To: design team
Subject: kick-off, 30 litre crop-spraying drone

Spraying contractors want an unmanned multirotor for wet ground, terraces and small fields where a tractor does damage. Farm-machinery dealers will sell it and repair it in the yard with hand tools. We plan 20,000 a year.

What it must do:
- Carry 30 litres (30 kg) of spray. Take-off mass at most 75 kg.
- Hover fully loaded for 0.15 h on one 51.8 V battery, drawing no more than 8.9 kW. Contractors keep their 51.8 V chargers.
- Give total thrust of at least 1.5 times take-off weight. If one drive fails with a full tank, enough lift must remain to come down under power.
- Empty the tank within 5 minutes at 4 bar, through standard ISO 8169 flat fan tips (15 mm flange, two flats).
- Fit a 3.2 x 3.2 m landing pad when open, and a pickup bed space of 1,400 x 1,050 x 950 mm when packed.
- Be unpacked, refilled and given a fresh battery by one person without tools. It must refuse to start unless it is safely unpacked.
- Survive a landing at three times its loaded weight.
- Live with crop chemicals, dust and a hose-down every evening.

Money: dealers need to sell it at about €11,000 with one battery, so factory cost has to stay below €4,500. Tooling should be shared wherever possible.

The maker is a die-caster and plastics moulder with its own press shop and assembly hall. Its casting cells take parts up to about 500 mm across. It has no composites shop, and we won't fund one.

Please come back with a layout, the load cases, and an honest list of what is met, missed or still to be tested.

---

**Lifting 652 N, and losing a drive**

I budget 36.5 kg for the aircraft with its battery. With 30 kg of spray that is 66.5 kg, or 652 N, so the memo asks for 978 N of thrust.

Four rotors would be cheapest and would fit the pad, but with one dead nothing balances the opposite corner. Eight would cope, but they add two motors, controllers, hinges and locks, which the factory cost leaves little room for. I take six. If one dies I idle its opposite, and four at 183 N still give about 728 N. Of the four left, two neighbours turn one way and the two opposite them the other, so yaw is tied to tilt and the aircraft gives up its heading. Whether a pilot can land it like that needs a flight test.

The side rotors stand 515 mm fore and aft and 941 mm out, with one more at nose and tail. Propellers of 964 mm leave just under 30 mm between the closest discs in plan. Larger discs would hover on less power, but they need longer arms, and the packed length pays for those.

Each rotor hovers at 109 N. I expect 6 N·m at 2,100 rpm: 6 x 220 rad/s = 1.32 kW at the shaft, from 28 A x 51.8 V = 1.45 kW. Peak is 10 N·m at 2,750 rpm, 2.9 kW out of a motor rated for 3.6 kW in. A gearbox would allow a smaller motor but adds another thing to seal against spray, so I use direct-drive outrunners. The 183 N of thrust is light work for two sealed 6001 bearings.

The blades pivot so that both of a pair pack side by side. At peak speed each pulls outward with 0.11 kg x 0.22 m x 288² = 2.0 kN. The bell and a 3 mm hub plate hold the pivot screw at both ends. I mould the blades in PA6-GF30 and fit them in matched pairs. Their bending and fatigue near the root still have to be worked out, for damp nylon.

**Six arms that have to go away**

Plug-in arms would pack smallest, but they put six power connectors in the spray. I hinge the arms instead. The front pair folds back and up, the rear pair forward and down, because their pins lean 13° from upright. Nose and tail drop onto rubber sleeves on the landing gear's cross tubes. All six use the same hinge base, knuckle and lever; only the bolt pattern in the frame turns them. That is three dies for 120,000 joints a year.

A threaded collar could lock the joint, but it takes many turns and looks shut when it is loose. I use a cam lever on an M5 draw bolt, which clamps with 1.2 kN and shuts 6° past centre. Thrust tries to fold the front arms: 183 N x 0.77 m x sin 13° = 32 N·m. Over the 76 mm from pin to bolt that is about 420 N. The larger moment lies across the fork and pries on the clamp as well. I estimate 2.2 kN in the bolt at full thrust, or 155 MPa on 14.2 mm², still to be tested. A magnet in each lever closes a reed sensor in the tube, and the drives start only when all six are shut.

The side arms are 50 x 1.2 mm tube. At the knuckle's mouth the moment is 183 x 0.712 = 130 N·m, and the rotor rises 5.7 mm. Carbon of the same section would save about 0.8 kg over all six arms. With no composites shop and this cost limit, I saw them from 7075-T6.

Each motor's controller sits in the pod below it, with its heat sink in the downwash. Two supply wires then pass the fold instead of three phase leads.

**A body around a tank and a battery**

One casting with all six hinge seats would be 660 mm long, too large for the casting cells. I cast two A380 end frames and join them with two 30 x 60 x 2 mm box beams, bonded and screwed over tongues. Both frames come from one die and differ only in their drilling. With the three front rotors at full thrust and no relief from weight, each beam sees about 177 N·m, which is about 38 MPa at its rivet-nut holes. Each frame is a channel 82 mm deep. Open, it would twist, so a screwed 1.5 mm lid closes it into a box and keeps spray off the power board. I estimate about 100 MPa at the tongues against a yield of 160, to be tested.

The tank is blow-moulded HDPE with a 2.5 mm wall. Its shoulder rests on the beams, close to the middle, so the trim changes little as it empties. A battery on top would cover the tank and raise the centre of mass. I put it behind, where it lifts straight out: two tapered guides lead it onto a floating blade socket, and a catch clicks over it.

Each landing frame is one bent 25 x 1.5 mm tube, two legs and a skid in one piece. At three times loaded weight a foot carries 489 N. It stands 105 mm inside the widest point of the bend, which gives 51 N·m and about 84 MPa.

**Getting 30 litres out**

Sixteen size 01 tips pass 16 x 0.45 = 7.2 L/min at 4 bar. Each side arm carries two on a drop bar; nose and tail each carry four on a stem. Two 4 L/min plunger pumps leave a tenth in hand. They hang with the flow meter and radar on one folded bracket under the front frame. The 8 mm hoses run outside the arms, where a split one is seen and changed quickly.

Power wires run inside the arms, and a 16 mm² pair in the right beam feeds the front board. The motors are vented, since the windings need air. Their bearings are sealed, the stator's well drains, and the pods are sealed and drained too.

**Building and mending it**

Frames and beams are joined first, then landing gear, power boards, battery socket and pumps. Arms arrive complete but for their blades and hang on one shoulder screw each. Lids, tank, covers, blades and battery follow. To change an arm, a dealer takes out the battery, then the cover and lid over the power board, unplugs the wires, pulls off the hose, opens the lever and takes out the shoulder screw. At the rear the arm hooks have to come off the lid first; at the front the lamp housings and the avionics' hood do, and the tank must be lifted out, because its shoulder covers two of the lid's screws. Hand tools are enough, but a front arm is a long job.

**Against the memo**

- Payload 30 kg: the beams carry it, with 38 MPa, or about 115 at a hole's edge, against a yield of 240. Tank volume to be tested by filling.
- Take-off mass 75 kg: met at the 66.5 kg budget. My sum of the pieces with wires and hoses comes out about 5 kg heavier, near 71.5 kg, which also passes. To be weighed.
- 8.9 kW and 0.15 h: power missed on my sum of the pieces, time missed too if the pack keeps a reserve, and to be tested. At budget mass, 172 A x 51.8 V = 8.9 kW, and 1,502 Wh lasts 0.17 h. At 71.5 kg the draw would be about 9.9 kW, with 0.15 h and no reserve. With the usual fifth left in the pack, the times are 0.135 h and 0.12 h; even at 8.9 kW it would need 33 Ah instead of 29, and the 1.3 kg or so that this adds would have to come out elsewhere too. This is the design's main risk. So at least 5 kg must come out of the aircraft, from the castings first, or larger propellers must make up for what stays in; 5 kg only just brings it back to 8.9 kW, so the 28 A has to be measured. How far each goes, and whether longer arms still suit the pad and the pickup bed and clear the ground when folded, has to be worked out.
- Chargers: 14 cells x 3.7 V = 51.8 V suits them. How their plugs reach the pack's blade contacts has to be worked out.
- Thrust 1.5 times weight: not shown yet. For seconds at a time it is 1.68 at budget, but only 1.56 at the heavier figure. The 183 N per rotor is calculated and has to be measured; if heavy, each rotor needs 176 N.
- One drive lost: the lift isn't sure, 728 N against 652 N, or 701 N if heavy. That would leave 4% for control, so mass must come out or thrust go up. Each motor then draws about 28 A x (163 / 109)^1.5 = 51 A, or 57 A if heavy, too close to a 60 A fuse. If that blew, a second drive would be gone, so each arm has an 80 A one, which also carries full thrust, 70 A or 78 A on a low battery; the arm's wires and plugs have to be tested with it. How long the motors and controllers stand that, and control, are to be tested.
- Tank empty in 5 minutes: 4.2 minutes by the tips' rating. Hose losses to be tested.
- Open size: met, 2.85 x 2.68 m with these propellers on a 3.2 x 3.2 m pad.
- Packed size: I estimate 1,210 x 910 x 830 mm over the pods, against 1,400 x 1,050 x 950, to be measured with the blades stowed. The rigid rear spray bars stop the arms from coming further in.
- No tools, and no start unless unpacked: met in the layout. The interlock is to be tested. But 41.5 kg without spray is too much for one person to lift off a pickup, so a ramp or hoist has to be added.
- Landing at three times weight: the tube has margin, with 90 MPa if heavy, or 180 on two feet, against a yield of 240; sockets, frames and the battery's catch are to be tested.
- Chemicals, dust and hose-down: to be tested, the vented motors first.
- Factory cost: not costed. Six rotors instead of eight, aluminium arms, one frame die and one joint serve it.

One more limit: all six drives at peak take about 417 A, and the same power takes 470 A or so with the battery's 14 cells down to 3.3 V each. Held too long, that would melt a 350 A fuse and stop all six rotors in the air, so the battery's fuse and switch are for 500 A. Full thrust is still for seconds only, because the battery socket is rated for 300 A and takes 500 A only as a peak. Whether the fuse still protects the socket and the 16 mm² pair has to be worked out before release.

I haven't put the cure for the power into the model that follows. It holds up the release, because it may change the castings or the arms.

design.py (build123d, millimetres) builds the pieces and their assembly, and ends with product, the parts list, where each made piece names the folder of its shop programs. Its other words: bodies: what moves as one, the first standing still; joins: how the copies of a body hold; joints: a tree, each at 0 in the pose drawn; stops: copies that meet at the end of a range; springs: their two ends; order: each copy with the way it comes from, and how far; show: about six seconds of the product at work; set: formed after fitting; bends: pressed aside as the other moves; limbs: a latch, tab or flap that bends as part of its piece; carries: the load of its use; yearly: how many are made in a year; spec: the ratings, loads, sizes and flows of such a product; drives: what moves each axis; tools: tool points with their payload; balances: it walks, flies, swims or balances; harnesses: wires and cables with their ends, holds and runs, cut to length. Part 1 of 5:

FILE: design.py
"""Six-rotor crop sprayer with a 30 litre tank. The tail is +x, the right side +y, the floor z = 0."""
from collections import defaultdict, namedtuple
from functools import cache
from math import asin, atan2, copysign, cos, degrees, pi, radians, sin, sqrt, tan

from build123d import *


# Rotor layout
ROTOR_X, ROTOR_Y, ARM_Z = 515, 941, 561
SWEEP, DIHEDRAL, SIDE_ARM = 20.5, 1, 782    # side arms: angle from abeam, climb, joint face to motor
RISE, END_ARM, NECK_Z = 8, 465, 580         # nose and tail arms: climb, joint face to motor, height at the frame
NOSE_NECK, TAIL_NECK = 95, 35
NOSE_FOLD, TAIL_FOLD, REAR_FOLD = 110, 101, 102        # to their buffers and rests
BLADE_SWING, BLADE_POSE = [-88, 140], {"front left blade 2": -13}
ROLL = 13                                   # front arms fold back and up, rear arms forward and down
TUBE_D, TUBE_WALL, LOOM_D = 50, 1.2, 11
TUBE_END, PEG_X, PEG_D = -70, -104, 6       # from the motor's axis

# Folding joint: z along the arm from the joint face, x toward the fold, y along the pin
BASE_H, FLANGE_T, JOINT_BORE = 20, 5, 41
HINGE_BOLTS = [(x, y) for x in (-19, 19) for y in (-26.5, 26.5)]
TOE_BOLTS = [(54.5, -20), (54.5, 20)]         # side arms only: their pin takes 130 N m across the fork
PIN_X, PIN_Z, PIN_D, PIN_L, LUG_R, LUG_T = 38, 12, 8, 60, 11, 7.5
FORK_W, FORK_PLAY, FORK_T, FOLD = 44, 0.1, 8.9, 112
HINGE_BUSH, BUSH_FLANGE, BUSH_PRESS = (10, PIN_D + 0.03, 7.5), (15, 1), 0.02        # outside, bore, length; flange across, thick
SLEEVE_D, SLEEVE_L, SLEEVE_FLOOR, BOND = 57, 70, 7, 0.1
RIVET_D, RIVET_Z, LEAD_IN = 4.8, 30, 0.5
# Arm lock: an M5 draw bolt swings on the base, and the cam lever on its end draws the knuckle down with 1.2 kN; at full thrust it carries 2.2 kN
LOCK_X, LOCK_Z, LOCK_PIN_D, LOCK_PIN_Y, LOCK_HEAD_R, LOCK_LUG_R = -38, -4, 10, (-10, 18), 7, 9
BOLT_LEAN, BOLT_SWING, BOLT_REACH, BOLT_D = 5, 22, 45, 5
CAM_R, CAM_THROW, PAST_CENTRE, LEVER_OPEN, SEAT_LIP, SEAT_RAMP = 10.5, 3, 6, 65, 0.8, 4
LEVER_W, LEVER_SLOT, LEVER_WALL, LEVER_L, LEVER_DIP = 23, 9.6, 3, 72, 7
BARREL_D, BARREL_FLATS, MAGNET_AT, SENSOR_Z = 10, 7.6, 44, 96
# The bolt's spring swings it in with 0.09 N m, 0.14 N m when it is out
WIRE_D, COIL_R, COIL_PITCH, COILS, COIL_Y, PRELOAD = 1.2, 6.1, 1.3, 4, 10.6, 45
PUSH_LEAN, REST_LEAN, FINGER_R, FINGER_END = 38, 30, 2, -4

# Pod and motor: origin where the motor's axis meets the tube's, x outward
POD_R, POD_DEPTH, POD_WALL, DECK_Z = 63, 46, 2.2, 29
TROUGH_END, SADDLE_END = -172, -128
CLAMP_X, CLAMP_W, CLAMP_T, SADDLE_WALL, EAR_Y = (-118, -92), 12.4, 6, 2.8, 39.5
CLAMP_SCREWS = [(x, side * (EAR_Y - 6)) for x in CLAMP_X for side in (-1, 1)]
TUB_EARS = [(sum(CLAMP_X) / 2, y) for x, y in CLAMP_SCREWS[:2]]
TUB_SCREWS = [(24, -37), (24, 37)]
MOTOR_SCREWS = [(x, y) for x in (-17.5, 17.5) for y in (-17.5, 17.5)]
LEAD_X, LEAD_HOLE, LEAD_PITCH_R, PHASE_LEAD_D, ANTENNA_X, ANTENNA_HOLE = 44, 15, 4.1, 5.3, 44, 8.2
SEAL_BED, SEAL_SQUEEZE, LEAD_SEAL, LEAD_SEAL_T, LEAD_SEAT = 1.2, 0.3, 18.5, 2, 1.6
SINK_X, SINK_L, SINK_W, PEDESTAL_W = -122, 90, 46, 28
SINK_SCREWS = [(SINK_X + x, y) for x in (-39, 39) for y in (-18, 18)]
ESC_X, ESC_W, ESC_Z, ESC_SCREW = (-166, 34), 44, -40, (0, -17)
BOARD_T, BOARD_R, PHASE_PADS, PHASE_HOLE, BULLET_H = 1.6, 3, [(28, y) for y in (-14, 0, 14)], 4, 12
STATOR_D, STATOR_BORE, STATOR_Z, STACK = 100, 66, 40, 18
BELL_D, YOKE_BORE, AIR_GAP, YOKE_Z, YOKE_GROOVES = 112, 107, 0.5, (37, 63), (44, 53)
SHAFT_D, BEARING_D, BEARING_W, BEARING_Z = 12, 28, 8, (26, 53)      # bearings 6001
PILOT_D, HUB_TOP, BLADE_SEAT = 36, 76, 72
PIVOT_R, ROOT_T, ROOT_D, BUSH_D, WASHER_T, PLATE_T = 36, 12, 30, 10, 1, 3
END_PLAY, DRAG_RING, DRAG_GROOVE = 0.2, (17, 2.5), 1.8       # an O-ring, squeezed a fifth, drags on each blade
PLATE_Z = BLADE_SEAT + ROOT_T + 2 * WASHER_T + END_PLAY
HUB_PLATE = [(52, -15, 14), (52, 15, 14), (26, 15, 20), (14, 10, 20), (-14, 10, 20), (-26, 15, 20),
             (-52, 15, 14), (-52, -15, 14), (-26, -15, 20), (-14, -10, 20), (14, -10, 20), (26, -15, 20)]
# Blade stations: distance from the pivot, chord, thickness, pitch angle, lead, rise, share of aerofoil
BLADE = [(8, 24, 10.5, 0, 0, 0, 0), (24, 27, 10, 3, 0, 0, 0.1), (44, 42, 7, 17, -4, 0, 0.5), (68, 68, 4.6, 28, -11, -2, 0.9),
         (98, 80, 4.4, 29, -13, -2, 1), (150, 75, 4.3, 24, -11, 1, 1), (220, 64, 4.1, 18, -8, 5, 1), (300, 52, 3.8, 14, -5, 9, 1),
         (380, 39, 3.4, 11, -3, 13, 1), (425, 31, 2.8, 10, -2, 15, 1), (446, 24, 2.2, 9, -3, 16, 1)]

# Spray bars and nozzles
DROP_X, DROP_H, BAR_H, BAR_T, STEM_W = -194, 276, 22, 22, 30
BAR_NOZZLES = (-117, 190)
BAR_SCREWS = [(0, 33), (10, -37), (0, -DROP_H + 4), (BAR_NOZZLES[0] + 22, -DROP_H), (BAR_NOZZLES[1] - 22, -DROP_H)]
VALVE_SCREW_Z, VALVE_LEAD_Z, LEAD_HOLE_X = -186, -160, -5
NOZZLE_D, SPIGOT_Z, SPIGOT_D, SPIGOT_L = 18, 9, 6, 26
SPIDER_Z, SPIDER_NOZZLE, STEM_VALVE_Y, BRANCH_Z = -228, (32, 72), 28, -84
STEM_SCREWS, STEM_SOCKET_SCREWS = [(0, -8), (0, 8)], [(x, y) for x in (-36, 36) for y in (-27, 27)]
SOCKET_PLATE, STEM_TOP, STEM_GRIP = 3, -POD_DEPTH - 5.5, 16
HOSE_D, SUCTION_D, PUSH_IN, UNION_L = 8, 10, 12, 14       # a push-in union's depth on its spigot, and its length beyond

# Frame: the rear end frame as it stands; the front one is the same, turned half round
FRAME_Z, FRAME_TOP, FRAME_WALL, SEAT_WALL, END_WALL, FRAME_DRAFT = 518, 600, 3, 9, 5.5, 1.1
FRAME_END, BAY_X, BAY_Y, FRAME_BACK, SEAT_STOCK = 165, 248, 136, 330, 2.5
BEAM_Y, BEAM_W, BEAM_H, BEAM_WALL, BEAM_L = 190, 30, 60, 2, 329
BEAM_Z = FRAME_TOP + BOND + BEAM_WALL - BEAM_H / 2
BEAM_BOLTS, BEAM_BOLT_Z, TONGUE_END = (122, 150), 587, 110
HOOK_EARS, COVER_EARS, LAMP_EAR = [(158, 154), (184, 129)], [(216, 129), (315, 127)], (331, 68)
LEG_SCREWS = [(179, 152), (228, 152), (179, 193)]
LID_T, LID_PAD, LID_GASKET_T, GASKET_BAND = 1.5, 2, 3, 11       # each lid is screwed down on pads, which squeeze its gasket a third
LID_Z = FRAME_TOP + LID_PAD
DECK = LID_Z + LID_T
FLOOR_BOSS, CABLE_HOLE, DRAINS, TRUNK_D = 10, 25, [(250, 168), (257, 25)], 14
HUB_X, HUB_SIZE, TERMINAL_H, TERMINAL_D, TERMINAL_HOLE, LUG_TONGUE = 287, (56, 170), 8, 14, 10.5, 1.5
HUB_SCREWS = [(x, y) for x in (-23, 23) for y in (-57, 57)]
HUB_TERMINALS, HUB_SOCKETS = [(-16, -14), (-16, 14), (-17, 75), (17, 75)], [(0, -44), (0, 44), (0, 0)]
MANIFOLD_X, MANIFOLD_Z, MANIFOLD_SCREW_Y = 304, 500, 15
BRACKET_SCREWS = [(280, -105), (280, -27), (280, 27), (280, 105)]
SOCKET_Z, SOCKET_SCREW_Y, TANG, TANG_COLLAR = 535, 29, (16, 4), 18
TERMINAL_Z = FRAME_Z + FLOOR_BOSS + BOARD_T + TERMINAL_H
CAMERA_Z, CAMERA_SCREW_Y = 536, 27
HOOK_X, REST_X = 184, -sum(BEAM_BOLTS) / 2

# Landing gear
LEG_TOP, LEG_FOOT, LEG_D, LEG_WALL, LEG_BEND = Vector(198, 180, FRAME_Z), Vector(426, 256, 16.5), 25, 1.5, 75
LEG_WAY = (LEG_FOOT - LEG_TOP).normalized()
LEG_START, LEG_BOLT, SOCKET_L, TEE_AT, CROSS_D = 14, 55, 85, 352, 20    # along the leg
LEG_ACROSS = LEG_WAY.cross(Vector(0, 1, 0)).normalized()
TEE = LEG_TOP + LEG_WAY * TEE_AT
CROSS_END, CROSS_BOLT, FOOT_X = 19, 36, 280

# Tank: three rounded bodies, given by the centres of their corner radii on the right side
TANK_X, TANK_R, TANK_BLEND, TANK_WALL = -20, 24, 5, 2.5
TANK_SHOULDER = [(-20, 194, 628), (-112, 191, 630), (-141, 156, 631), (60, 191, 630), (94, 140, 631),
                 (-20, 194, 668), (-112, 191, 674), (60, 191, 664), (-20, 130, 686), (-141, 150, 680), (94, 130, 672)]
TANK_WAIST = [(x, y, z) for x, y in ((-135, 113), (-20, 116), (88, 113)) for z in (500, 640)]
TANK_BELLY = [(-20, 147, 515), (-122, 145, 513), (-141, 126, 512), (75, 145, 513), (94, 126, 512),
              (-20, 147, 390), (-122, 145, 394), (-141, 126, 394), (75, 145, 394), (94, 126, 394), (-50, 30, 346), (-20, 30, 345), (10, 30, 346)]
TANK_NOTCH = [(x, y, z) for x in (TANK_X - 22, TANK_X + 22) for y in (209, 240) for z in (590, 622)]      # finger grip under the shoulder
PANEL_R = 8     # raised panels that stiffen the belly's sides and the top
SIDE_PANEL = [(TANK_X + x, y, z) for x, y in ((-39, 165), (0, 166), (39, 165)) for z in (402, 505)]
TOP_PANEL = [(x, 85, z) for x, z in ((-75, 702), (TANK_X, 705), (35, 698))]
FILLER, FILLER_TILT, FILLER_D = (TANK_X, -192, 746), 30, 104
OUTLET_Z, OUTLET_D, OUTLET_HOLE, OUTLET_PORT_Y, OUTLET_PORT_Z = 300, 56, 38, 11, -17
KEEPER_T, KEEPER_SCREWS = 3, (-65, 0, 65)

# Pumps and avionics
BRACKET_X, BRACKET_Z, BRACKET_T = -262, 345, 3
PUMP_Y, PUMP_Z, PUMP_SCREWS = 72, 420, [(-18, 22), (18, -22)]
METER_Z, METER_SCREWS = 425, [(0, -20), (0, 20)]
RADAR_X, RADAR_SCREWS = -318, [(-22, 0), (22, 0)]
SMALL_BOARD_X, SMALL_BOARD_Y, SMALL_BOARD, POST_H, TAB_T = -214, 65, (62, 100), 8, 3
AIR_UNIT, AIR_UNIT_SIZE, AIR_UNIT_SCREWS = (-279, 28), (40, 60, 12), [(0, -24), (0, 24)]
DECK_HOLES, DECK_HOLE, DECK_BORE = [(SMALL_BOARD_X, 0), (-276, -34)], 25, 18
HOOD_PLAN, HOOD_H, HOOD_WALL, HOOD_LIP = [(-179, 119.5, 6), (-262, 119.5, 10), (-306, 70, 10)], 44, 1.8, 2.5
HOOD_EARS, LAMP_NOTCH = [(-200, 126.5), (-283, 106.5)], (-297, 80)
HOOD_VENT, HOOD_VENT_HOLE, MEMBRANE_D, MEMBRANE_T = (-205, 0), 20, 29, 0.3       # the barometer's way to the open air
SMALL_SCREWS = [(x, y) for x in (-26, 26) for y in (-45, 45)]

# Covers, given like the tank
RTK = (-255, 145)
COVER_WALL, COVER_R = 2.2, 8
FRONT_COVER = [(-178, 208, 560), (-326, 208, 560), (-408, 180, 560), (-412, 60, 560), (-180, 206, 604), (-324, 206, 604), (-406, 178, 584),
               (-181, 160, 643), (-305, 155, 646), (-385, 140, 620), (-409, 58, 622), (-181, 60, 650), (-320, 58, 652)]
FRONT_HUMP = [(-186, 80, 620), (-402, 58, 620), (-190, 62, 660), (-370, 48, 661), (-400, 42, 640)]
REAR_COVER = [(209, 200, 490), (311, 200, 490), (343, 60, 490), (212, 197, 602), (308, 197, 602), (340, 59, 602)]
REAR_HUMP = [(262, 75, 596), (337, 68, 596), (296, 44, 626), (335, 42, 632)]
HUMP_NOTCH = [(342, -28, 5), (370, -28, 5), (370, 28, 5), (342, 28, 5)]
LAMP = (-404, 135, 560)

# Battery
BATTERY_X, BATTERY_Y, BATTERY_Z, CASE_WALL = (124, 246), 122.6, (335, 604), 2.4
CHANNEL_X, CHANNEL_Y, CHANNEL_Z = 222, 39, 550
HANDLE_X, HANDLE_Y, WELL_FLOOR = 185, 48, 578
RAIL_X, RAIL_L, SHOE_X, SHOE_Y = (167, 172), 30, 152, 129.6
CATCH_Y, CATCH_T, CATCH_W, CATCH_ROOT, CATCH_FOOT, CATCH_OPEN = 130.2, 3, 12, -54, -72, 4.5      # from the frame's rim
CATCH_SCREWS = [(148, -65), (160, -65)]
GUIDE_X, GUIDE_Z, GUIDE_T, GUIDE_SCREWS = 219, (430, 586), 3, [(10.7, -24), (-10.7, -69)]
GROOVE_W, GROOVE_Y, CASE_DRAFT, BUTTON, BUTTON_D = 16, 113, 0.6, (HANDLE_X, -92), 19

HOVER_TORQUE, PEAK_TORQUE, PEAK_RPM, PEAK_THRUST = 6, 10, 2750, 183

# Amps without end
ARM_AMPS, AUX_AMPS, PUMP_AMPS, VALVE_AMPS, LAMP_AMPS = 28, 3.7, 1.55, 0.25, 0.25

PITCH = {3: 0.5, 4: 0.7, 5: 0.8, 6: 1.0}
X, Y, Z = Vector(1, 0, 0), Vector(0, 1, 0), Vector(0, 0, 1)


# ---------------------------------------------------------------- features

def rounded(corners, inset=0):
    """The corners (x, y, radius) of a polygon, anticlockwise and moved in by inset: each a point, or an arc's start, middle and end."""
    if sum(a[0] * b[1] - a[1] * b[0] for a, b in zip(corners, [*corners[1:], corners[0]])) < 0:
        corners = corners[::-1]
    points, out = [Vector(c[0], c[1]) for c in corners], []
    for k, corner in enumerate(corners):
        u, v = (points[k] - points[k - 1]).normalized(), (points[(k + 1) % len(points)] - points[k]).normalized()
        turn = atan2(u.cross(v).Z, u.dot(v))
        inward = Z.cross(u + v).normalized()
        p = points[k] + inward * (inset / cos(turn / 2))
        if len(corner) < 3 or not corner[2]:
            out.append([p])
            continue
        r = max(corner[2] - inset * copysign(1, turn), 0.5)
        run = r * abs(tan(turn / 2))
        out.append([p - u * run, p + inward * copysign(r / cos(turn / 2) - r, turn), p + v * run])
    return out


def outline(corners, inset=0):
    """A sketch: the polygon with rounded corners."""
    parts, edges = rounded(corners, inset), []
    for here, ahead in zip(parts, [*parts[1:], parts[0]]):
        if len(here) == 3:
            edges.append(Edge.make_three_point_arc(*here))
        if (ahead[0] - here[-1]).length > 1e-6:
            edges.append(Edge.make_line(here[-1], ahead[0]))
    return Face(Wire(edges))


def profile(corners, inset=0):
    """A sketch of (r, z, radius) to revolve about z."""
    return Plane.XZ * outline(corners, inset)


def oblong(x0, x1, y0, y1, r=0):
    return [(x0, y0, r), (x1, y0, r), (x1, y1, r), (x0, y1, r)]


def both_sides(half):
    """Points of the right side, followed by their mirror images."""
    return [*half, *((p[0], -p[1], *p[2:]) for p in half[::-1])]


def tapered(corners, z0, z1, angle=1.5, inset=0):
    """The outline at z0, drawn to z1 with draft."""
    solid = Solid.extrude_taper(outline(corners, inset), Z * abs(z1 - z0), angle)
    return Pos(0, 0, z0) * (solid if z1 > z0 else solid.mirror(Plane.XY))


def rod(d, at, way, length, angle=0):
    """A round boss or hole, d across at its start; angle is its draft."""
    plane = Plane(Vector(at), z_dir=Vector(way))
    return Solid.make_cone(d / 2, d / 2 - length * tan(radians(angle)), length, plane) if angle else Solid.make_cylinder(d / 2, length, plane)


def slab(x0, x1, y0, y1, z0, z1):
    return Solid.make_box(abs(x1 - x0), abs(y1 - y0), abs(z1 - z0), Plane((min(x0, x1), min(y0, y1), min(z0, z1))))


def rib(corners, thickness, plane, angle=1.0):
    """A rib or lug sketched on plane; it is thickest at its lowest corner and thins along the sketch's y."""
    low, high = min(c[1] for c in corners), max(c[1] for c in corners) + 1
    thin = thickness / 2 - (high - low) * tan(radians(angle))
    wedge = Plane.YZ.offset(-500) * outline([(low, -thickness / 2), (high, -thin), (high, thin), (low, thickness / 2)])
    flat = Solid.extrude(Pos(0, 0, -thickness) * outline(corners), Z * 2 * thickness)
    return plane * (flat & Solid.extrude(wedge, X * 1000)).solid()


def pebble(centres, r):
    """The convex body round centres, all its edges blended with radius r."""
    with BuildPart() as body:
        ConvexPolyhedron(centres, align=Align.NONE)
        offset(amount=r, kind=Kind.ARC)
    return body.part.solid()


def cut(*tools):
    add(list(tools), mode=Mode.SUBTRACT)


def keep(tool):
    add(tool, mode=Mode.INTERSECT)


Drilled = namedtuple("Drilled", "at along d depth tap tap_depth ream sink", defaults=(0, 0, 0, 0))


def tapped(size, at, along, depth):
    return Drilled(at, along, size - PITCH[size], depth + 2 * PITCH[size], size, depth)


def reamed(d, at, along, depth):
    """A reamed hole with its lead-in."""
    return Drilled(at, along, round(d - 0.2, 1), depth, ream=d, sink=round(d + 2 * LEAD_IN))


def drill(holes):
    """Drilled, tapped and reamed holes, with the drill's point."""
    for h in holes:
        r = (h.ream or h.d) / 2
        mouth = [(h.tap / 2, 0), (h.tap / 2, h.tap_depth), (r, h.tap_depth)] if h.tap else [(h.sink / 2, 0), (r, h.sink / 2 - r)] if h.sink else [(r, 0)]
        tool = Solid.revolve(profile([(0, 0), *mouth, (r, h.depth), (0, h.depth + 0.6 * r)]), 360, Axis.Z)
        cut(Plane(Vector(h.at), z_dir=Vector(h.along)) * tool)


def ring(outside, bore, height, z=0):
    """A plain ring or length of tube."""
    with BuildPart() as part:
        with BuildSketch(Plane.XY.offset(z)):
            Circle(outside / 2)
            Circle(bore / 2, mode=Mode.SUBTRACT)
        extrude(amount=height)
    return part.part


def turned(corners):
    with BuildPart() as part:
        revolve(profile(corners), Axis.Z)
    return part.part


Bayonet = namedtuple("Bayonet", "r z width height angle ramp detent", defaults=(0,))


def bayonet_lugs(lock):
    """Two lugs along y, 2 proud of the radius."""
    section = outline(oblong(-lock.width / 2, lock.width / 2, lock.z - lock.height / 2, lock.z + lock.height / 2, 0.8))
    return Solid.extrude(Plane.XZ.offset(lock.r + 2) * section, Y * 2 * (lock.r + 2))


def bayonet_slots(lock, mouth):
    """The cap's two slots: in from its mouth, then up a ramp that squeezes the gasket, which draws the lug down behind the detent."""
    side, half = copysign(1, mouth - lock.z), lock.width / 2
    seat, back = lock.z + side * lock.height / 2, lock.z - side * (lock.height / 2 + 0.4 + lock.detent)
    near, far = lock.r * sin(radians(lock.angle)) - half - 0.5, (lock.r + 2) * sin(radians(lock.angle)) + half * cos(radians(lock.angle)) + 0.05
    crest = [(half + 1.4, seat - side * lock.detent), (half + 0.4, seat - side * lock.detent), (half - 0.3, seat)] if lock.detent else [(half - 0.8, seat)]
    slot = outline([(-half - 0.05, seat), (-half - 0.05, back), (far, back), (far, mouth), (near, mouth), (near, seat + side * lock.ramp, 0.8), *crest])
    return [Rot(0, 0, turn) * Solid.extrude(Plane.XZ * slot, Y * (lock.r + 30)) for turn in (0, 180)]


def other_hand(piece):
    with BuildPart() as part:
        add(piece)
        mirror(about=Plane.XZ, mode=Mode.REPLACE)
    return part.part


# ---------------------------------------------------------------- skeleton

Arm = namedtuple("Arm", "name joint pod length spin blades side")


def side_arm(name, aft, right, spin, blades):
    level, climb = Vector(aft * sin(radians(SWEEP)), right * cos(radians(SWEEP))), radians(DIHEDRAL)
    way, up = level * cos(climb) + Z * sin(climb), Z * cos(climb) - level * sin(climb)
    motor, roll = Vector(aft * ROTOR_X, right * ROTOR_Y, ARM_Z + SIDE_ARM * way.Z), radians(-aft * ROLL)
    fold = up.cross(way) * (aft * right * cos(roll)) + up * sin(roll)
    return Arm(name, Plane(motor - way * SIDE_ARM, fold, way).location, Plane(motor, way, up).location, SIDE_ARM, spin, blades, aft * right)


def end_arm(name, aft, neck, spin, blades):
    way, up = Vector(aft * cos(radians(RISE)), 0, sin(radians(RISE))), Vector(-aft * sin(radians(RISE)), 0, cos(radians(RISE)))
    joint = Vector(aft * FRAME_BACK, 0, NECK_Z) + way * (neck + BASE_H)
    return Arm(name, Plane(joint, -up, way).location, Plane(joint + way * END_ARM, way, up).location, END_ARM, spin, blades, 0)


# spin: 1 is anticlockwise from above; blades: their angle to the arm. The right arms mirror the left ones
NOSE, TAIL = end_arm("nose", -1, NOSE_NECK, 1, -48), end_arm("tail", 1, TAIL_NECK, -1, 26)
FRONT_LEFT, REAR_LEFT = side_arm("front left", -1, -1, -1, 17), side_arm("rear left", 1, -1, 1, 91)
FRONT_RIGHT, REAR_RIGHT = side_arm("front right", -1, 1, -1, 95), side_arm("rear right", 1, 1, 1, 10)
ARMS = [NOSE, FRONT_LEFT, REAR_LEFT, TAIL, REAR_RIGHT, FRONT_RIGHT]
REAR, FRONT = Location(), Rot(0, 0, 180)


def spot(place, *point):
    """A point of a placed piece, in the product's frame."""
    return (place * Pos(Vector(*point))).position


def heading(place, way):
    return spot(place, way) - place.position


# ---------------------------------------------------------------- folding joint

def lug(x, z, r, root, spread):
    """A round-headed lug about (x, z) that widens down to root."""
    lean = tan(radians(spread))
    half = r / cos(radians(spread))
    return [(x - half - (z - root) * lean, root), (x + half + (z - root) * lean, root),
            (x + half - r * lean, z + r, r - 0.2), (x - half + r * lean, z + r, r - 0.2)]


def stop_height(x):
    """Where the folded sleeve lies over the base."""
    gap, a = PIN_X - SLEEVE_D / 2, radians(FOLD)
    return PIN_Z + gap * sin(a) + (x - PIN_X + gap * cos(a)) / tan(a)


FLANGE_Z = FLANGE_T - BASE_H
FORK_FLOOR = -4
LOCK = Pos(LOCK_X, 0, LOCK_Z) * Rot(0, -BOLT_LEAN, 0)       # z along the draw bolt, from its pivot
BARREL = LOCK * Pos(0, 0, BOLT_REACH)
CAM = -Z.rotate(Axis.Y, PAST_CENTRE) * CAM_THROW            # the cam's centre, from the barrel
HINGE_BASE_HOLES = [reamed(PIN_D + 0.02, (PIN_X, PIN_L / 2 - 0.5, PIN_Z), -Y, 63), reamed(LOCK_PIN_D + 0.05, (LOCK_X, 9.7, LOCK_Z), -Y, 22),
                    *(Drilled((x, y, FLANGE_Z), -Z, 5.5, 7) for x, y in HINGE_BOLTS + TOE_BOLTS)]


def hinge_base_casting():
    low, high = (spot(LOCK * Rot(0, -BOLT_SWING, 0), -BOLT_D / 2, 0, reach) for reach in (5, 8))
    tip, fork = PIN_Z + LUG_R, FORK_W / 2
    with BuildPart() as part:
        add(tapered(both_sides([(-49.8, 23, 4), (-25, 33, 8), (47, 33, 30), (61, 24.5, 6)]), -BASE_H, FLANGE_Z, 1.5))
        add(rod(52, (0, 0, FLANGE_Z), Z, -FLANGE_Z, 2))
        for side in (-1, 1):
            add(rib(lug(PIN_X, PIN_Z, LUG_R, FLANGE_Z, 2), FORK_T, Plane.XZ.offset(side * (fork + FORK_T / 2 - 1)), 1.1))
            add(rib(lug(LOCK_X, LOCK_Z, LOCK_LUG_R, FLANGE_Z, 3), 6.6, Plane.XZ.offset(side * 6.5), 1.5))
        add(rib([(51, FLANGE_Z), (60, FLANGE_Z), (59, stop_height(59)), (52, stop_height(52))], 6.5, Plane.XZ, 1.1))     # fold stop
        add(rib([(-48, FLANGE_Z), (low.X + 0.6, FLANGE_Z), (low.X, low.Z), (high.X, high.Z), (-47, high.Z)], 9, Plane.XZ, 1.5))      # the bolt's stop
        extrude(Plane.YZ * outline([(fork + 1.6, tip), (fork - 1, tip - 4), (1 - fork, tip - 4), (-fork - 1.6, tip)]), PIN_X + LUG_R, mode=Mode.SUBTRACT)     # lead-in
        cut(rod(JOINT_BORE + 1.6, (0, 0, -BASE_H), Z, BASE_H, 2.3))
    return part.part


def make_hinge_base():
    with BuildPart() as part:
        add(hinge_base_casting())
        for side in (-1, 1):
            cut(slab(PIN_X - LUG_R - 2, PIN_X + LUG_R + 2, side * 15, side * FORK_W / 2, FORK_FLOOR, PIN_Z + LUG_R + 1))
        drill(HINGE_BASE_HOLES)
    return part.part


KNUCKLE_W = FORK_W - 2 * (FORK_PLAY + BUSH_FLANGE[1])
KNUCKLE_CHEEK_X, KNUCKLE_CUTTER = 26, 12
# Two blind rivets clock and hold the tube; left and right arms take one pair of holes each, and the glue is injected through the other
RIVET_WAYS = [Y.rotate(Axis.Z, side * ROLL) for side in (-1, 1)]
KNUCKLE_HOLES = [*(reamed(HINGE_BUSH[0] - BUSH_PRESS, (PIN_X, side * KNUCKLE_W / 2, PIN_Z), Y * -side, 11) for side in (-1, 1)),
                 *(Drilled(Z * RIVET_Z + way * (side * SLEEVE_D / 2), way * -side, RIVET_D + 0.1, 6) for way in RIVET_WAYS for side in (-1, 1))]
CAM_SEAT = CAM + Z * BOLT_REACH
SHELF_Z, RAMP_L = CAM_SEAT.Z - CAM_R + SEAT_LIP, 5


def knuckle_casting():
    r, bore, half = SLEEVE_D / 2, TUBE_D / 2 - 0.3, LEVER_W / 2
    with BuildPart() as part:
        revolve(profile([(0, 0), (r, 0), (r, SLEEVE_L - 2), (r - 1, SLEEVE_L), (0, SLEEVE_L)]), Axis.Z)
        add(LOCK * rib([(SHELF_Z, -16.5), (SHELF_Z, 5.5), (SHELF_Z - 3.5, 5.5, 1), (SHELF_Z - 6.5, -16.5)], LEVER_W + 2, Plane((0, 0, 0), Z, -Y), 1.5))     # the cam's shelf
        for side in (-1, 1):
            cheek = [(PIN_Z - LUG_R, 14), (54, 14), (PIN_Z + LUG_R - 3, PIN_X + LUG_R, LUG_R - 0.2), (PIN_Z - LUG_R, PIN_X + LUG_R, LUG_R - 0.2)]
            add(rib(cheek, LUG_T + 1.4, Plane((0, side * (KNUCKLE_W - LUG_T + 0.6) / 2, 0), Z, Y), 1.1))
            add(LOCK * rib([(SHELF_Z - 3, -15), (SHELF_Z - 3, 4.5), (6, -15)], 5, Plane((0, side * (half - 3.2), 0), Z, -Y), 1.5))
        extrude(LOCK * outline(both_sides([(-8, 3.3), (BOLT_D / 2, 2.8, 2.6)])), BOLT_REACH, mode=Mode.SUBTRACT)       # the bolt's slot
        revolve(profile([(0, 0), (JOINT_BORE / 2 + 0.5, 0), (JOINT_BORE / 2, SLEEVE_FLOOR + 0.4), (bore - 1.4, SLEEVE_FLOOR + 0.4),
                         (bore, SLEEVE_L - 2), (bore + 1.2, SLEEVE_L), (0, SLEEVE_L)]), Axis.Z, mode=Mode.SUBTRACT)
    return part.part


def seat_point(ramp, rise):
    """A point along the ramp that the cam opens on, and so far above it."""
    return spot(LOCK * Pos(CAM_SEAT) * Rot(0, -SEAT_RAMP, 0), ramp, 0, rise - CAM_R)


def make_knuckle():
    """The cam lies in a hollow of its own radius, behind a lip that it clears only when it is open."""
    ramp = [seat_point(*at) for at in ((0, 0), (RAMP_L, 0), (RAMP_L, 3), (0, 3))]
    with BuildPart() as part:
        add(knuckle_casting())
        cut(rod(TUBE_D + 2 * BOND, (0, 0, SLEEVE_FLOOR), Z, SLEEVE_L))
        for side in (-1, 1):
            extrude(outline(oblong(KNUCKLE_CHEEK_X - 6, 60, side * KNUCKLE_W / 2, side * 40, 6)), 50, mode=Mode.SUBTRACT)
        extrude(profile([(p.X, p.Z) for p in ramp]), LEVER_W, both=True, mode=Mode.SUBTRACT)
        for d, along in ((2 * CAM_R, 0), (KNUCKLE_CUTTER, RAMP_L)):
            cut(rod(d, seat_point(along, d / 2) - Y * LEVER_W, Y, 2 * LEVER_W))
        drill(KNUCKLE_HOLES)
    return part.part


COIL_ANGLE = 360 * COILS + 90 + PUSH_LEAN - REST_LEAN
COIL_L = COIL_PITCH * COIL_ANGLE / 360
PUSH_WAY, REST_WAY = Z.rotate(Axis.Y, -PUSH_LEAN), -X.rotate(Axis.Y, -REST_LEAN)
PUSH_ROOT = Vector(LOCK_X, COIL_Y, LOCK_Z) + Y.cross(PUSH_WAY) * COIL_R
REST_ROOT = Vector(LOCK_X, COIL_Y + COIL_L, LOCK_Z) + REST_WAY.cross(Y) * COIL_R
PUSH_LEG = (COIL_R * cos(radians(PUSH_LEAN - BOLT_LEAN)) + (BOLT_D + WIRE_D) / 2) / sin(radians(PUSH_LEAN - BOLT_LEAN))
REST_LEG = (FLANGE_Z - REST_ROOT.Z - REST_WAY.X * WIRE_D / 2) / REST_WAY.Z
PUSH_KNEE, REST_TIP = PUSH_ROOT + PUSH_WAY * PUSH_LEG, REST_ROOT + REST_WAY * REST_LEG
PUSH_TIP = PUSH_KNEE + Y * (FINGER_END - COIL_Y)


def make_lock_spring():
    """Round the bolt's pivot: one leg stands on the flange, the other reaches behind the bolt and presses it toward the arm."""
    d = COIL_PITCH
    with BuildPart() as part:
        with BuildLine() as finger:
            FilletPolyline(PUSH_ROOT, PUSH_KNEE, PUSH_TIP, radius=FINGER_R)
        with BuildSketch(Plane(PUSH_ROOT, z_dir=PUSH_WAY)):
            Circle(WIRE_D / 2)
        sweep(path=finger.line)
        add(Plane((LOCK_X, COIL_Y - d / 2, LOCK_Z), z_dir=Y) * ring(2 * COIL_R + d, 2 * COIL_R - d, COIL_L + d))
        add(rod(WIRE_D, REST_ROOT, REST_WAY, REST_LEG))
    return part.part


HANDLE = Pos(6, 0, 9) * Rot(0, LEVER_DIP, 0)        # the floor of the lever's channel, from the barrel
LEVER_HOLES = [reamed(BARREL_D + 0.05, (0, LEVER_W / 2, 0), -Y, LEVER_W + 2), Drilled(spot(HANDLE, 0, 0, MAGNET_AT), heading(HANDLE, X), 6.1, LEVER_WALL + 1)]


def lever_channel():
    """Room for the bolt's head and nut, and for the key that sets the clamp."""
    half = LEVER_W / 2 - LEVER_WALL
    slot = Plane.YZ * tapered(oblong(-LEVER_SLOT / 2, LEVER_SLOT / 2, -16, 9.6), 13, -40, -2)
    low, high = (spot(Rot(0, LEVER_OPEN, 0), 0.85 * BOLT_D, 0, reach) for reach in (4.2, 8.4))
    bridge = Solid.extrude(Pos(0, -half) * profile([(low.X, low.Z), (high.X, high.Z), (high.X - 0.8, -6), (low.X, -5.6)]), Y * 2 * half)      # the head stops on it
    trough = HANDLE * (Plane.YZ * tapered(oblong(-half, half, -10, LEVER_L + 5), 0, -45, -2))
    return slot - bridge + trough.split(Plane(HANDLE.position - Z * 0.4, z_dir=Z.rotate(Axis.Y, -2)))


def lock_lever_casting():
    """Shut, the cam stands past centre, so the bolt's pull holds the lever's foot on the knuckle."""
    half, foot = LEVER_W / 2, spot(BARREL.inverse(), -SLEEVE_D / 2, 0, SLEEVE_L - 8)
    root, tip, nose = (spot(HANDLE, x, 0, z) for x, z in ((LEVER_WALL, 0), (LEVER_WALL, LEVER_L), (-1.5, LEVER_L)))
    flank = [(0, CAM.Z), (root.X, CAM.Z), (root.X, root.Z), (tip.X, tip.Z, 1), (nose.X, tip.Z, 1), (-5, 16, 60), (-9.5, CAM.Z)]
    with BuildPart() as part:
        add(rod(2 * CAM_R, CAM - Y * half, Y, LEVER_W) & slab(-20, 20, -20, 20, -20, CAM.Z))
        for side in (-1, 1):
            add(rod(2 * CAM_R - 0.1, CAM, Y * side, half, 1.5))
            add(Plane.XZ * tapered(flank[1:], 0, side * half, 1.5))
            add(Plane.XZ * tapered([(foot.X - 5.5, foot.Z - 3), (foot.X - 0.13, foot.Z - 1.5), (foot.X + 0.13, foot.Z + 1.5), (foot.X - 5.5, foot.Z + 3)], 0, side * 5, 1.5))
        cut(lever_channel())
    return part.part


def make_lock_lever():
    with BuildPart() as part:
        add(lock_lever_casting())
        drill(LEVER_HOLES)
    return part.part


LOCK_PIN = [(0, LOCK_PIN_Y[0]), (LOCK_PIN_D / 2 - LEAD_IN, LOCK_PIN_Y[0]), (LOCK_PIN_D / 2, LOCK_PIN_Y[0] + LEAD_IN), (LOCK_PIN_D / 2, LOCK_PIN_Y[1]),
            (LOCK_HEAD_R, LOCK_PIN_Y[1]), (LOCK_HEAD_R, LOCK_PIN_Y[1] + 2), (0, LOCK_PIN_Y[1] + 2)]
LOCK_PIN_HOLE = tapped(BOLT_D, (LOCK_PIN_D / 2, 0, 0), -X, LOCK_PIN_D + 2)
BARREL_HOLE = Drilled((BARREL_FLATS / 2, 0, 0), -X, BOLT_D + 0.2, BARREL_D)


def make_lock_pin():
    """The draw bolt's pivot and nut, and the spring's arbor; the bolt keeps it in its lugs."""
    with BuildPart() as part:
        revolve(profile(LOCK_PIN), Axis.Z)
        drill([LOCK_PIN_HOLE])
    return part.part


def make_lever_pin():
    """The barrel that the lever turns on. The bolt's head bears on one flat, and its collar lies under the other."""
    with BuildPart() as part:
        Cylinder(BARREL_D / 2, LEVER_W)
        cut(*(slab(side * BARREL_FLATS / 2, side * BARREL_D, -BARREL_D, BARREL_D, -BARREL_D / 2, BARREL_D / 2) for side in (-1, 1)))
        drill([BARREL_HOLE])
    return part.part


NECK_SECTION = oblong(-26, 26, -33.5, 33.5, 7)
NECK_ROOM = both_sides([(-23.5, 21, 2), (-13.5, 21, 5), (-13.5, 31, 2), (13.5, 31, 2), (13.5, 21, 5), (23.5, 21, 2)])


def neck(length):
    """Extruded stub between the frame and the nose or tail hinge; its mitre gives the arm its climb."""
    with BuildPart() as part:
        with BuildSketch():
            add(outline(NECK_SECTION))
            add(outline(NECK_ROOM), mode=Mode.SUBTRACT)
            with Locations(*HINGE_BOLTS):
                Circle(2.9, mode=Mode.SUBTRACT)
        extrude(amount=-length - 10)
        split(bisect_by=Plane((0, 0, -length), z_dir=(sin(radians(RISE)), 0, cos(radians(RISE)))))
    return part.part


def make_nose_neck():
    return neck(NOSE_NECK)


def make_tail_neck():
    return neck(TAIL_NECK)


def rivet_way(length):
    return Z if length == SIDE_ARM else Y.rotate(Axis.X, ROLL)


def tube_holes(length):
    across = rivet_way(length)
    holes = [Drilled((PEG_X, 0, TUBE_D / 2), -Z, PEG_D + 0.2, 4), Drilled(X * (RIVET_Z - length) + across * (TUBE_D / 2), -across, RIVET_D + 0.1, TUBE_D + 2)]
    if length == SIDE_ARM:      # the valve's lead and the drop bar's pegs
        holes += [Drilled((DROP_X + LEAD_HOLE_X, 0, -TUBE_D / 2), Z, 9, 5), Drilled((DROP_X, -TUBE_D / 2, 0), Y, 4.2, TUBE_D + 2)]
    return holes


def arm_tube(length):
    with BuildPart() as part:
        with BuildSketch(Plane.YZ.offset(SLEEVE_FLOOR - length)):
            Circle(TUBE_D / 2)
            Circle(TUBE_D / 2 - TUBE_WALL, mode=Mode.SUBTRACT)
        extrude(amount=length - SLEEVE_FLOOR + TUBE_END)
        drill(tube_holes(length))
    return part.part


def make_long_tube():
    return arm_tube(SIDE_ARM)


def make_short_tube():
    return arm_tube(END_ARM)


PLUG_D, PLUG_T, PLUG_HOLES = TUBE_D - 2 * TUBE_WALL + 1, 5, [(0, 0, LOOM_D), (15.5, 0, 7.6)]


def make_tube_plug():
    """Plugs the tube toward the pod and grips the arm's wires; it stretches over their plugs. The small hole passes the leads of valve and lock"""
    with BuildPart() as part:
        add(rod(PLUG_D, (0, 0, 0), Z, PLUG_T))
        cut(*(rod(d, (x, y, 0), Z, PLUG_T) for x, y, d in PLUG_HOLES))
    return part.part


BAND_W, BAND_WALL, BAND_EYE, BAND_STRETCH = 8, 2.6, (TUBE_D + HOSE_D) / 2 + 1.5, 1.053


def make_hose_band():
    """A rubber band stretched round the tube, with an eye for the hose."""
    h = BAND_W / 2
    with BuildPart() as part:
        for edge, mode in ((-0.2, Mode.ADD), (0.1, Mode.SUBTRACT)):
            for x, d in ((0, TUBE_D), (BAND_EYE, HOSE_D)):
                r = d / 2 + BAND_WALL if mode == Mode.ADD else d / 2 / BAND_STRETCH
                add(Pos(x, 0, 0) * Rot(0, 0, 90) * turned([(0, -h), (r + edge, -h), (r, 0), (r + edge, h), (0, h)]), mode=mode)
    return part.part


# ---------------------------------------------------------------- pod

POD_FLARE = both_sides([(-88, 22, 6), (-33, 48, 6), (-18, 48, 6)])
CLAMP_GAP = 0.4
MOUNT_HOLES = [*(tapped(4, (x, y, CLAMP_GAP), Z, 9) for x, y in CLAMP_SCREWS + TUB_EARS + TUB_SCREWS),
               *(Drilled((x, y, DECK_Z), -Z, 5.5, 4) for x, y in MOTOR_SCREWS)]


def mount_skin(inset=0):
    dome = [(0, CLAMP_GAP), (POD_R - inset, CLAMP_GAP), (POD_R - 0.8 - inset, 18 - inset / 2, 7 - inset),
            (57 - inset / 2, DECK_Z - inset * 1.25, 4 - inset), (0, DECK_Z - inset * 1.25)]
    with BuildPart() as part:
        add(tapered(POD_FLARE, CLAMP_GAP, 19 - inset, 4, inset))
        fillet(part.edges().group_by(Axis.Z)[-1], 4 - inset)
        revolve(profile(dome), Axis.Z)
    return part.part


def motor_mount_casting():
    with BuildPart() as part:
        add(mount_skin())
        add(rod(TUBE_D + 2 * SADDLE_WALL, (SADDLE_END, 0, 0), X, 75))
        for x in CLAMP_X:       # clamp bands
            revolve(outline([(x - 6, 0), (x - 5, 30, 1), (x + 5, 30, 1), (x + 6, 0)]), Axis.X)
        add(tapered(oblong(CLAMP_X[0] - CLAMP_W / 2, CLAMP_X[1] + CLAMP_W / 2, -EAR_Y, EAR_Y, 5), CLAMP_GAP, 7, 3))
        cut(mount_skin(2.4), rod(TUBE_D, (SADDLE_END, 0, 0), X, 80))
        keep(tapered(oblong(SADDLE_END, POD_R - 0.5, -80, 80), CLAMP_GAP, 40, 1))       # a land for the gate
        add(rod(PEG_D, (PEG_X, 0, TUBE_D / 2 + 0.5), -Z, 4, 3))
        for x, y in TUB_SCREWS:
            add(rod(8.6, (x, y, DECK_Z - 2), -Z, DECK_Z - 2 - CLAMP_GAP, 1.2))
        cut(rod(PILOT_D + 0.1, (0, 0, DECK_Z), -Z, 4, -5), rod(LEAD_HOLE, (LEAD_X, 0, DECK_Z), -Z, 4, 5),
            rod(LEAD_SEAL - 0.4, (LEAD_X, 0, DECK_Z - LEAD_SEAT), Z, LEAD_SEAT, -5))
    return part.part


def make_motor_mount():
    with BuildPart() as part:
        add(motor_mount_casting())
        drill(MOUNT_HOLES)
    return part.part


CLAMP_PLAN = oblong(-CLAMP_W / 2, CLAMP_W / 2, -EAR_Y, EAR_Y, 5)


def make_tube_clamp():
    """Two of them draw the motor mount onto the tube, so the tub carries no thrust and comes off by itself."""
    with BuildPart() as part:
        add([rod(TUBE_D + 2 * SADDLE_WALL, (-10, 0, 0), X, 20), slab(-10, 10, -EAR_Y, EAR_Y, -CLAMP_T, 0)])
        fillet(part.edges().filter_by(Axis.X).filter_by(lambda e: abs(e.center().Y) < EAR_Y - 1 and abs(e.center().Z + CLAMP_T) < 0.1), 1.5)
        keep(tapered(CLAMP_PLAN, 0, -30, 1.5))
        cut(rod(TUBE_D, (-10, 0, 0), X, 20), *(rod(4.9, (0, y, -CLAMP_T), Z, CLAMP_T, 3) for x, y in TUB_EARS))
    return part.part


def tub_skin(inset=0):
    half = TUBE_D / 2 + 0.2 + POD_WALL
    with BuildPart() as trough:
        add(tapered(oblong(TROUGH_END, -30, -half, half, 6), 0, inset - POD_DEPTH, 1, inset))
        fillet(trough.edges().group_by(Axis.Z)[0], 3.5 - inset)
    with BuildPart() as part:
        add(tapered(POD_FLARE, 0, inset - POD_DEPTH + 7, 3, inset))
        fillet(part.edges().group_by(Axis.Z)[0], 3.8 - inset)
        add(trough.part)
        revolve(profile([(0, 0), (POD_R - inset, 0), (POD_R - 0.5 - inset, -14, 30 - inset), (POD_R - 6 - inset, inset - POD_DEPTH, 6 - inset),
                         (0, inset - POD_DEPTH)]), Axis.Z)
    return part.part


SINK_WINDOW = oblong(SINK_X - SINK_L / 2 - 0.3, SINK_X + SINK_L / 2 + 0.3, -PEDESTAL_W / 2 - 0.3, PEDESTAL_W / 2 + 0.3)
TUB_FLOOR, EAR_T, DRAIN = POD_WALL - POD_DEPTH, 5, (-12, -38)
WEEP_W, WEEP_Y = 1.8, (16.5, 22)        # every tub falls toward its inboard end, where two slots lead water down the sink's end face


def umbrella_ports(x, y, z):
    """The holes through a valve's seat that its umbrella covers"""
    return [rod(2, (x + 6 * cos(radians(a)), y + 6 * sin(radians(a)), z), Z, 3) for a in range(0, 360, 90)]


def clamp_notches():
    return [Pos(x, 0) * tapered(CLAMP_PLAN, 0, -14, 1, -SEAL_BED) for x in CLAMP_X]


def seal_room():
    """Where the tub stands back from mount, tube and clamps."""
    return slab(TROUGH_END - 1, POD_R + 1, -POD_R - 1, POD_R + 1, -SEAL_BED, 1) + [rod(TUBE_D + 2 * SEAL_BED, (TROUGH_END - 1, 0, 0), X, 9), *clamp_notches()]


def make_pod_tub():
    with BuildPart() as part:
        add(tub_skin())
        add(Pos(TUB_EARS[0][0], 0) * tapered(CLAMP_PLAN, 0, -EAR_T, 2))
        cut(tub_skin(POD_WALL), seal_room())
        add([rod(9, (x, y, -SEAL_BED), Z, SEAL_BED + CLAMP_GAP) for x, y in TUB_EARS])
        for x, y in TUB_SCREWS:
            add(rod(13.4, (x, y, TUB_FLOOR), Z, CLAMP_GAP - TUB_FLOOR, 0.8))
            cut(rod(9.4, (x, y, -POD_DEPTH), Z, POD_DEPTH - EAR_T, 0.8))
        for x, y in SINK_SCREWS + [ESC_SCREW]:
            add(rod(7, (x, y, TUB_FLOOR), Z, ESC_Z - TUB_FLOOR, 1))
        for x, y in STEM_SOCKET_SCREWS:     # blind, so that the tub stays shut
            add(rod(7.4, (x, y, TUB_FLOOR), Z, 11, 1))
            cut(rod(2.9, (x, y, -POD_DEPTH), Z, 11.5, 0.55))
        add(rod(11, (*DRAIN, TUB_FLOOR), Z, 3 - POD_WALL))
        cut(*(rod(4.5, (x, y, 1), -Z, 7, 1) for x, y in TUB_EARS + TUB_SCREWS), rod(6, (*DRAIN, -POD_DEPTH), Z, 3), *umbrella_ports(*DRAIN, -POD_DEPTH))
        cut(*(rod(3.6, (x, y, ESC_Z), -Z, 7, 1) for x, y in SINK_SCREWS), rod(1.7, (*ESC_SCREW, ESC_Z), -Z, 5.3))
        cut(rod(ANTENNA_HOLE, (ANTENNA_X, 0, TUB_FLOOR), -Z, 3))
        extrude(Pos(0, 0, -POD_DEPTH) * outline(SINK_WINDOW), POD_WALL, mode=Mode.SUBTRACT)
        for side in (-1, 1):
            cut(Pos(SINK_X - SINK_L / 2, 0) * slab(-WEEP_W, 0, side * WEEP_Y[0], side * WEEP_Y[1], -POD_DEPTH, ESC_Z))
    return part.part


def seal_grips():
    """Tube and clamps, less what they squeeze the seal."""
    clamps = [rod(TUBE_D + 2 * (SADDLE_WALL - SEAL_SQUEEZE), (x - 10, 0, 0), X, 20) + slab(x - 10, x + 10, -EAR_Y, EAR_Y, SEAL_SQUEEZE - CLAMP_T, 2) for x in CLAMP_X]
    return [rod(TUBE_D - 2 * SEAL_SQUEEZE, (TROUGH_END - 1, 0, 0), X, 10),
            *(clamp & Pos(x, 0) * tapered(CLAMP_PLAN, 1, -30, 1.5, SEAL_SQUEEZE) for clamp, x in zip(clamps, CLAMP_X))]


def make_pod_seal():
    """Bonded to the tub's rim; it passes under both clamps and round the tube"""
    with BuildPart() as part:
        add(tub_skin())
        cut(tub_skin(POD_WALL + 0.5))
        extrude(part.faces().sort_by(Axis.Z)[-1], CLAMP_GAP + SEAL_SQUEEZE)
        keep(seal_room())
        cut(*seal_grips())
    return part.part


PHASE_LEADS = [(LEAD_PITCH_R * cos(radians(a)), LEAD_PITCH_R * sin(radians(a)), PHASE_LEAD_D) for a in (-60, 180, 60)]

def make_lead_seal():
    """The motor's base squeezes it a fifth in its seat in the mount, and so round the three leads"""
    with BuildPart() as part:
        add(rod(LEAD_SEAL, (0, 0, 0), Z, LEAD_SEAL_T))
        cut(*(rod(d, (x, y, 0), Z, LEAD_SEAL_T) for x, y, d in PHASE_LEADS))
    return part.part


SHAFT_CAP_R, SHAFT_CAP_T, SHAFT_CAP_H = 19.8, 1.2, 10.4


def make_shaft_cap():
    """Seals the joint round the motor's pilot, and keeps the leads off the shaft's end"""
    t, depth = SHAFT_CAP_T, SHAFT_CAP_H
    return turned([(0, t - depth), (6.8, t - depth, 1), (11.8, 0), (SHAFT_CAP_R, 0), (SHAFT_CAP_R, -t), (12.5, -t, 1), (7.5, -depth, 2.2), (0, -depth)])


PAD_T, PAD_GAP = 1.5, 1.2
SINK_HOLES = [tapped(3, (x, y, -POD_DEPTH), -Z, 6) for x, y in SINK_SCREWS]


def sink_section():
    """A hat with fins, as (y, z, radius)."""
    top, brim, tip = ESC_Z - PAD_GAP, -POD_DEPTH, -POD_DEPTH - 11
    half = [(PEDESTAL_W / 2, top, 0.5), (PEDESTAL_W / 2, brim, 0), (SINK_W / 2, brim, 0.5), (SINK_W / 2, tip, 0.7), (21.2, tip, 0.7),
            (21.2, brim - 4, 1), (14, brim - 4, 1), (14, tip, 0.7), (12, tip, 0.7), (11.6, top - 3, 1.5), (5.4, top - 3, 1.5),
            (5, tip, 0.7), (3.4, tip, 0.7), (3, top - 3, 1.5)]
    return [*half, *((-y, z, r) for y, z, r in half[::-1])]


def make_heat_sink():
    with BuildPart() as part:
        extrude(Plane.YZ.offset(SINK_X) * outline(sink_section()), SINK_L / 2, both=True)
        drill(SINK_HOLES)
    return part.part


THERMAL_PAD = oblong(-SINK_L / 2 + 1, SINK_L / 2 - 1, -PEDESTAL_W / 2 + 1, PEDESTAL_W / 2 - 1, 2)


def make_thermal_pad():
    with BuildPart() as part:
        extrude(outline(THERMAL_PAD), PAD_T)
    return part.part


# ---------------------------------------------------------------- motor and propeller

BASE_TOP, BEARING_SEAT, BASE_RIM = BEARING_Z[1] + BEARING_W, BEARING_D - 0.02, [(55.5, DECK_Z), (55.2, 35.5)]
# What comes in through the bell leaves the well inside the stator's seat by a hole between each two ribs, in line with a notch in the rim
WEEP_D, WEEP_R, WEEP_Z, WEEP_ANGLE = 3, 36.4, 33.6, 22.5
WEEP_WAYS = [X.rotate(Axis.Z, WEEP_ANGLE + 90 * k) for k in range(4)]
MOTOR_BASE_HOLES = [*(tapped(5, (x, y, DECK_Z), Z, 11) for x, y in MOTOR_SCREWS),
                    *(Drilled(way * WEEP_R + Z * WEEP_Z, -way, WEEP_D, 8) for way in WEEP_WAYS)]


def motor_base_casting():
    low, seat, ring_r = BEARING_Z[0], BEARING_D / 2 - 0.4, STATOR_BORE / 2 + 0.3
    section = [(seat, low), (PILOT_D / 2 - 0.2, low), (PILOT_D / 2, DECK_Z), *BASE_RIM, (53.2, 35.5), (52.9, 32, 1),
               (35.4, 32, 1), (35, STATOR_Z + 0.4), (ring_r + 0.4, STATOR_Z + 0.4), (ring_r, 57), (31, 57), (30.1, 32, 1), (18, 32, 1),
               (17.2, BASE_TOP), (seat, BASE_TOP), (seat - 0.4, BEARING_Z[1] + 0.4), (12.2, BEARING_Z[1] + 0.4),
               (11.4, low + BEARING_W - 0.4), (seat - 0.4, low + BEARING_W - 0.4)]
    with BuildPart() as part:
        revolve(profile(section), Axis.Z)
        with PolarLocations(0, 4, 45):
            add(tapered(oblong(16.5, 32, -4.8, 4.8), 31, 37, 3))
        cut(rod(LEAD_HOLE, (LEAD_X, 0, DECK_Z), Z, 4, 5))
        with PolarLocations(0, len(WEEP_WAYS), WEEP_ANGLE):      # drains
            cut(tapered(oblong(50, 58, -3, 3), 36, 32, 8))
    return part.part


def bearing_seat(mouth, way):
    """The section of a bearing seat with its lead-in."""
    r = BEARING_SEAT / 2
    return [(0, mouth), (r + 0.4, mouth), (r, mouth + way * 0.4), (r, mouth + way * BEARING_W), (0, mouth + way * BEARING_W)]


def make_motor_base():
    with BuildPart() as part:
        add(motor_base_casting())
        revolve(profile(bearing_seat(BEARING_Z[0], 1)), Axis.Z, mode=Mode.SUBTRACT)
        revolve(profile(bearing_seat(BASE_TOP, -1)), Axis.Z, mode=Mode.SUBTRACT)
        revolve(profile([(STATOR_BORE / 2 - 0.02, STATOR_Z, 0.4), (40, STATOR_Z), (40, 60), (STATOR_BORE / 2 - 0.02, 60)]), Axis.Z, mode=Mode.SUBTRACT)
        drill(MOTOR_BASE_HOLES)
    return part.part


def make_stator():
    """36 wound teeth on a laminated ring."""
    r, top = STATOR_BORE / 2, STATOR_Z + STACK
    with BuildPart() as part:
        revolve(profile([(r + 0.5, STATOR_Z), (STATOR_D / 2, STATOR_Z), (STATOR_D / 2, top), (r, top), (r, STATOR_Z + 0.5)]), Axis.Z)
        with Locations((0, 0, STATOR_Z + STACK / 2)), PolarLocations(42.5, 36):
            Box(11, 5.6, STACK + 7)
    return part.part


def make_magnet_ring():
    """42 magnets in a steel yoke."""
    with BuildPart() as part:
        add(ring(YOKE_BORE, STATOR_D + 2 * AIR_GAP, STACK, STATOR_Z))
        with Locations((0, 0, STATOR_Z + STACK / 2)), PolarLocations(52, 42):
            Box(6, 1.4, STACK, mode=Mode.SUBTRACT)
        add(ring(BELL_D, YOKE_BORE, YOKE_Z[1] - YOKE_Z[0], YOKE_Z[0]))
        cut(*(ring(BELL_D + 1, BELL_D - 1, 1.5, z) for z in YOKE_GROOVES))
    return part.part


BELL_HOLES = [tapped(6, (x, 0, BLADE_SEAT), -Z, 12) for x in (-PIVOT_R, PIVOT_R)]
SPIGOT_R, BELL_UNDER, BELL_TOP = YOKE_BORE / 2 - 0.03, 66.5, 69


def bell_casting():
    rim = YOKE_Z[1] - 0.4
    section = [(5.6, BASE_TOP - 0.4), (8.2, BASE_TOP - 0.4), (8.4, 62), (10.6, 63), (11, BELL_UNDER, 1), (50.4, BELL_UNDER, 1.5), (51, 59),
               (SPIGOT_R + 0.3, 59), (SPIGOT_R + 0.6, rim), (BELL_D / 2, rim), (BELL_D / 2 - 0.3, BELL_TOP - 2, 1), (52, BELL_TOP, 2),
               (11, BELL_TOP, 1), (10.6, HUB_TOP), (4.9, HUB_TOP)]
    with BuildPart() as part:
        revolve(profile(section), Axis.Z)
        with PolarLocations(PIVOT_R, 2):
            add(rod(ROOT_D - 1, (0, 0, BELL_TOP), Z, BLADE_SEAT - BELL_TOP, 8))
            add(rod(13, (0, 0, BELL_UNDER), -Z, 4, 5))
            cut(rod(4.4, (0, 0, BELL_UNDER - 4), Z, 10, 3.2))
        for angle in (55, 90, 125, 235, 270, 305):      # cooling slots
            cut(Rot(0, 0, angle) * tapered(both_sides([(26, 3.5, 2.5), (46, 8, 3)]), BELL_UNDER - 0.1, BELL_TOP + 1, 6))
        for angle in (36, 72, 108, 144, 216, 252, 288, 324):        # fan ribs
            add(Rot(0, 0, angle) * tapered(oblong(10, 51.5, -1.2, 1.2), BELL_UNDER + 0.5, BELL_UNDER - 3, 5))
    return part.part


def make_bell():
    """With its shaft and magnets it is balanced to G6.3, by putty inside the rim"""
    with BuildPart() as part:
        add(bell_casting())
        revolve(profile([(SPIGOT_R, 58), (60, 58), (60, YOKE_Z[1]), (SPIGOT_R, YOKE_Z[1])]), Axis.Z, mode=Mode.SUBTRACT)
        cut(rod(SHAFT_D, (0, 0, 55), Z, 30), rod(24, (0, 0, BASE_TOP), -Z, 2))
        drill(BELL_HOLES)
    return part.part


SHAFT_END = BEARING_Z[0] + 0.3
SHAFT = [(SHAFT_D / 2 - 0.6, SHAFT_END), (SHAFT_D / 2, SHAFT_END + 0.6), (SHAFT_D / 2, BASE_TOP), (SHAFT_D / 2 + 0.02, BASE_TOP),
         (SHAFT_D / 2 + 0.02, HUB_TOP), (8.5, HUB_TOP), (8.5, HUB_TOP + 2.5)]
SHAFT_HOLE = tapped(6, (0, 0, SHAFT_END), Z, 13)


def make_motor_shaft():
    with BuildPart() as part:
        revolve(profile([(0, SHAFT_END), *SHAFT, (0, SHAFT[-1][1])]), Axis.Z)
        drill([SHAFT_HOLE])
    return part.part


SPACER = (16, SHAFT_D + 0.2, BEARING_Z[1] - BEARING_Z[0] - BEARING_W)       # outside, bore, length
BUSH = (BUSH_D - 0.1, 6.2, ROOT_T + 2 * WASHER_T + END_PLAY)
BLADE_WASHER = (ROOT_D - 3, BUSH_D + 0.2, WASHER_T)
RETAINER = (16.5, 6.4, 2)


def make_bearing_spacer():
    return ring(*SPACER)


def make_pivot_bush():
    return ring(*BUSH)


def make_blade_washer():
    return ring(*BLADE_WASHER)


def make_shaft_retainer():
    return ring(*RETAINER)


def make_hub_plate():
    with BuildPart() as part:
        extrude(outline(HUB_PLATE), PLATE_T)
        with PolarLocations(PIVOT_R, 2):
            Hole(3.1)
    return part.part


def blade_point(station, u, skin):
    """A point at the share u of the chord: on the back (skin 1), the face (-1) or the camber line (0)."""
    x, chord, thick, angle, lead, rise, foil = station
    shape = foil * 2.6 * sqrt(u) * (1 - u) + (1 - foil) * 2 * sqrt(u * (1 - u))
    along, up = chord * (0.5 - u), foil * 0.16 * chord * u * (1 - u) + skin * (0.5 + (thick / 2 - 0.5) * shape)
    a = radians(angle)
    return Vector(x, lead + along * cos(a) - up * sin(a), rise + along * sin(a) + up * cos(a)) if 0 < u < 1 else \
        Vector(x, lead + along * cos(a), rise + along * sin(a) + up)


CHORD_STEPS = (0, 0.04, 0.13, 0.3, 0.5, 0.7, 0.88, 1)
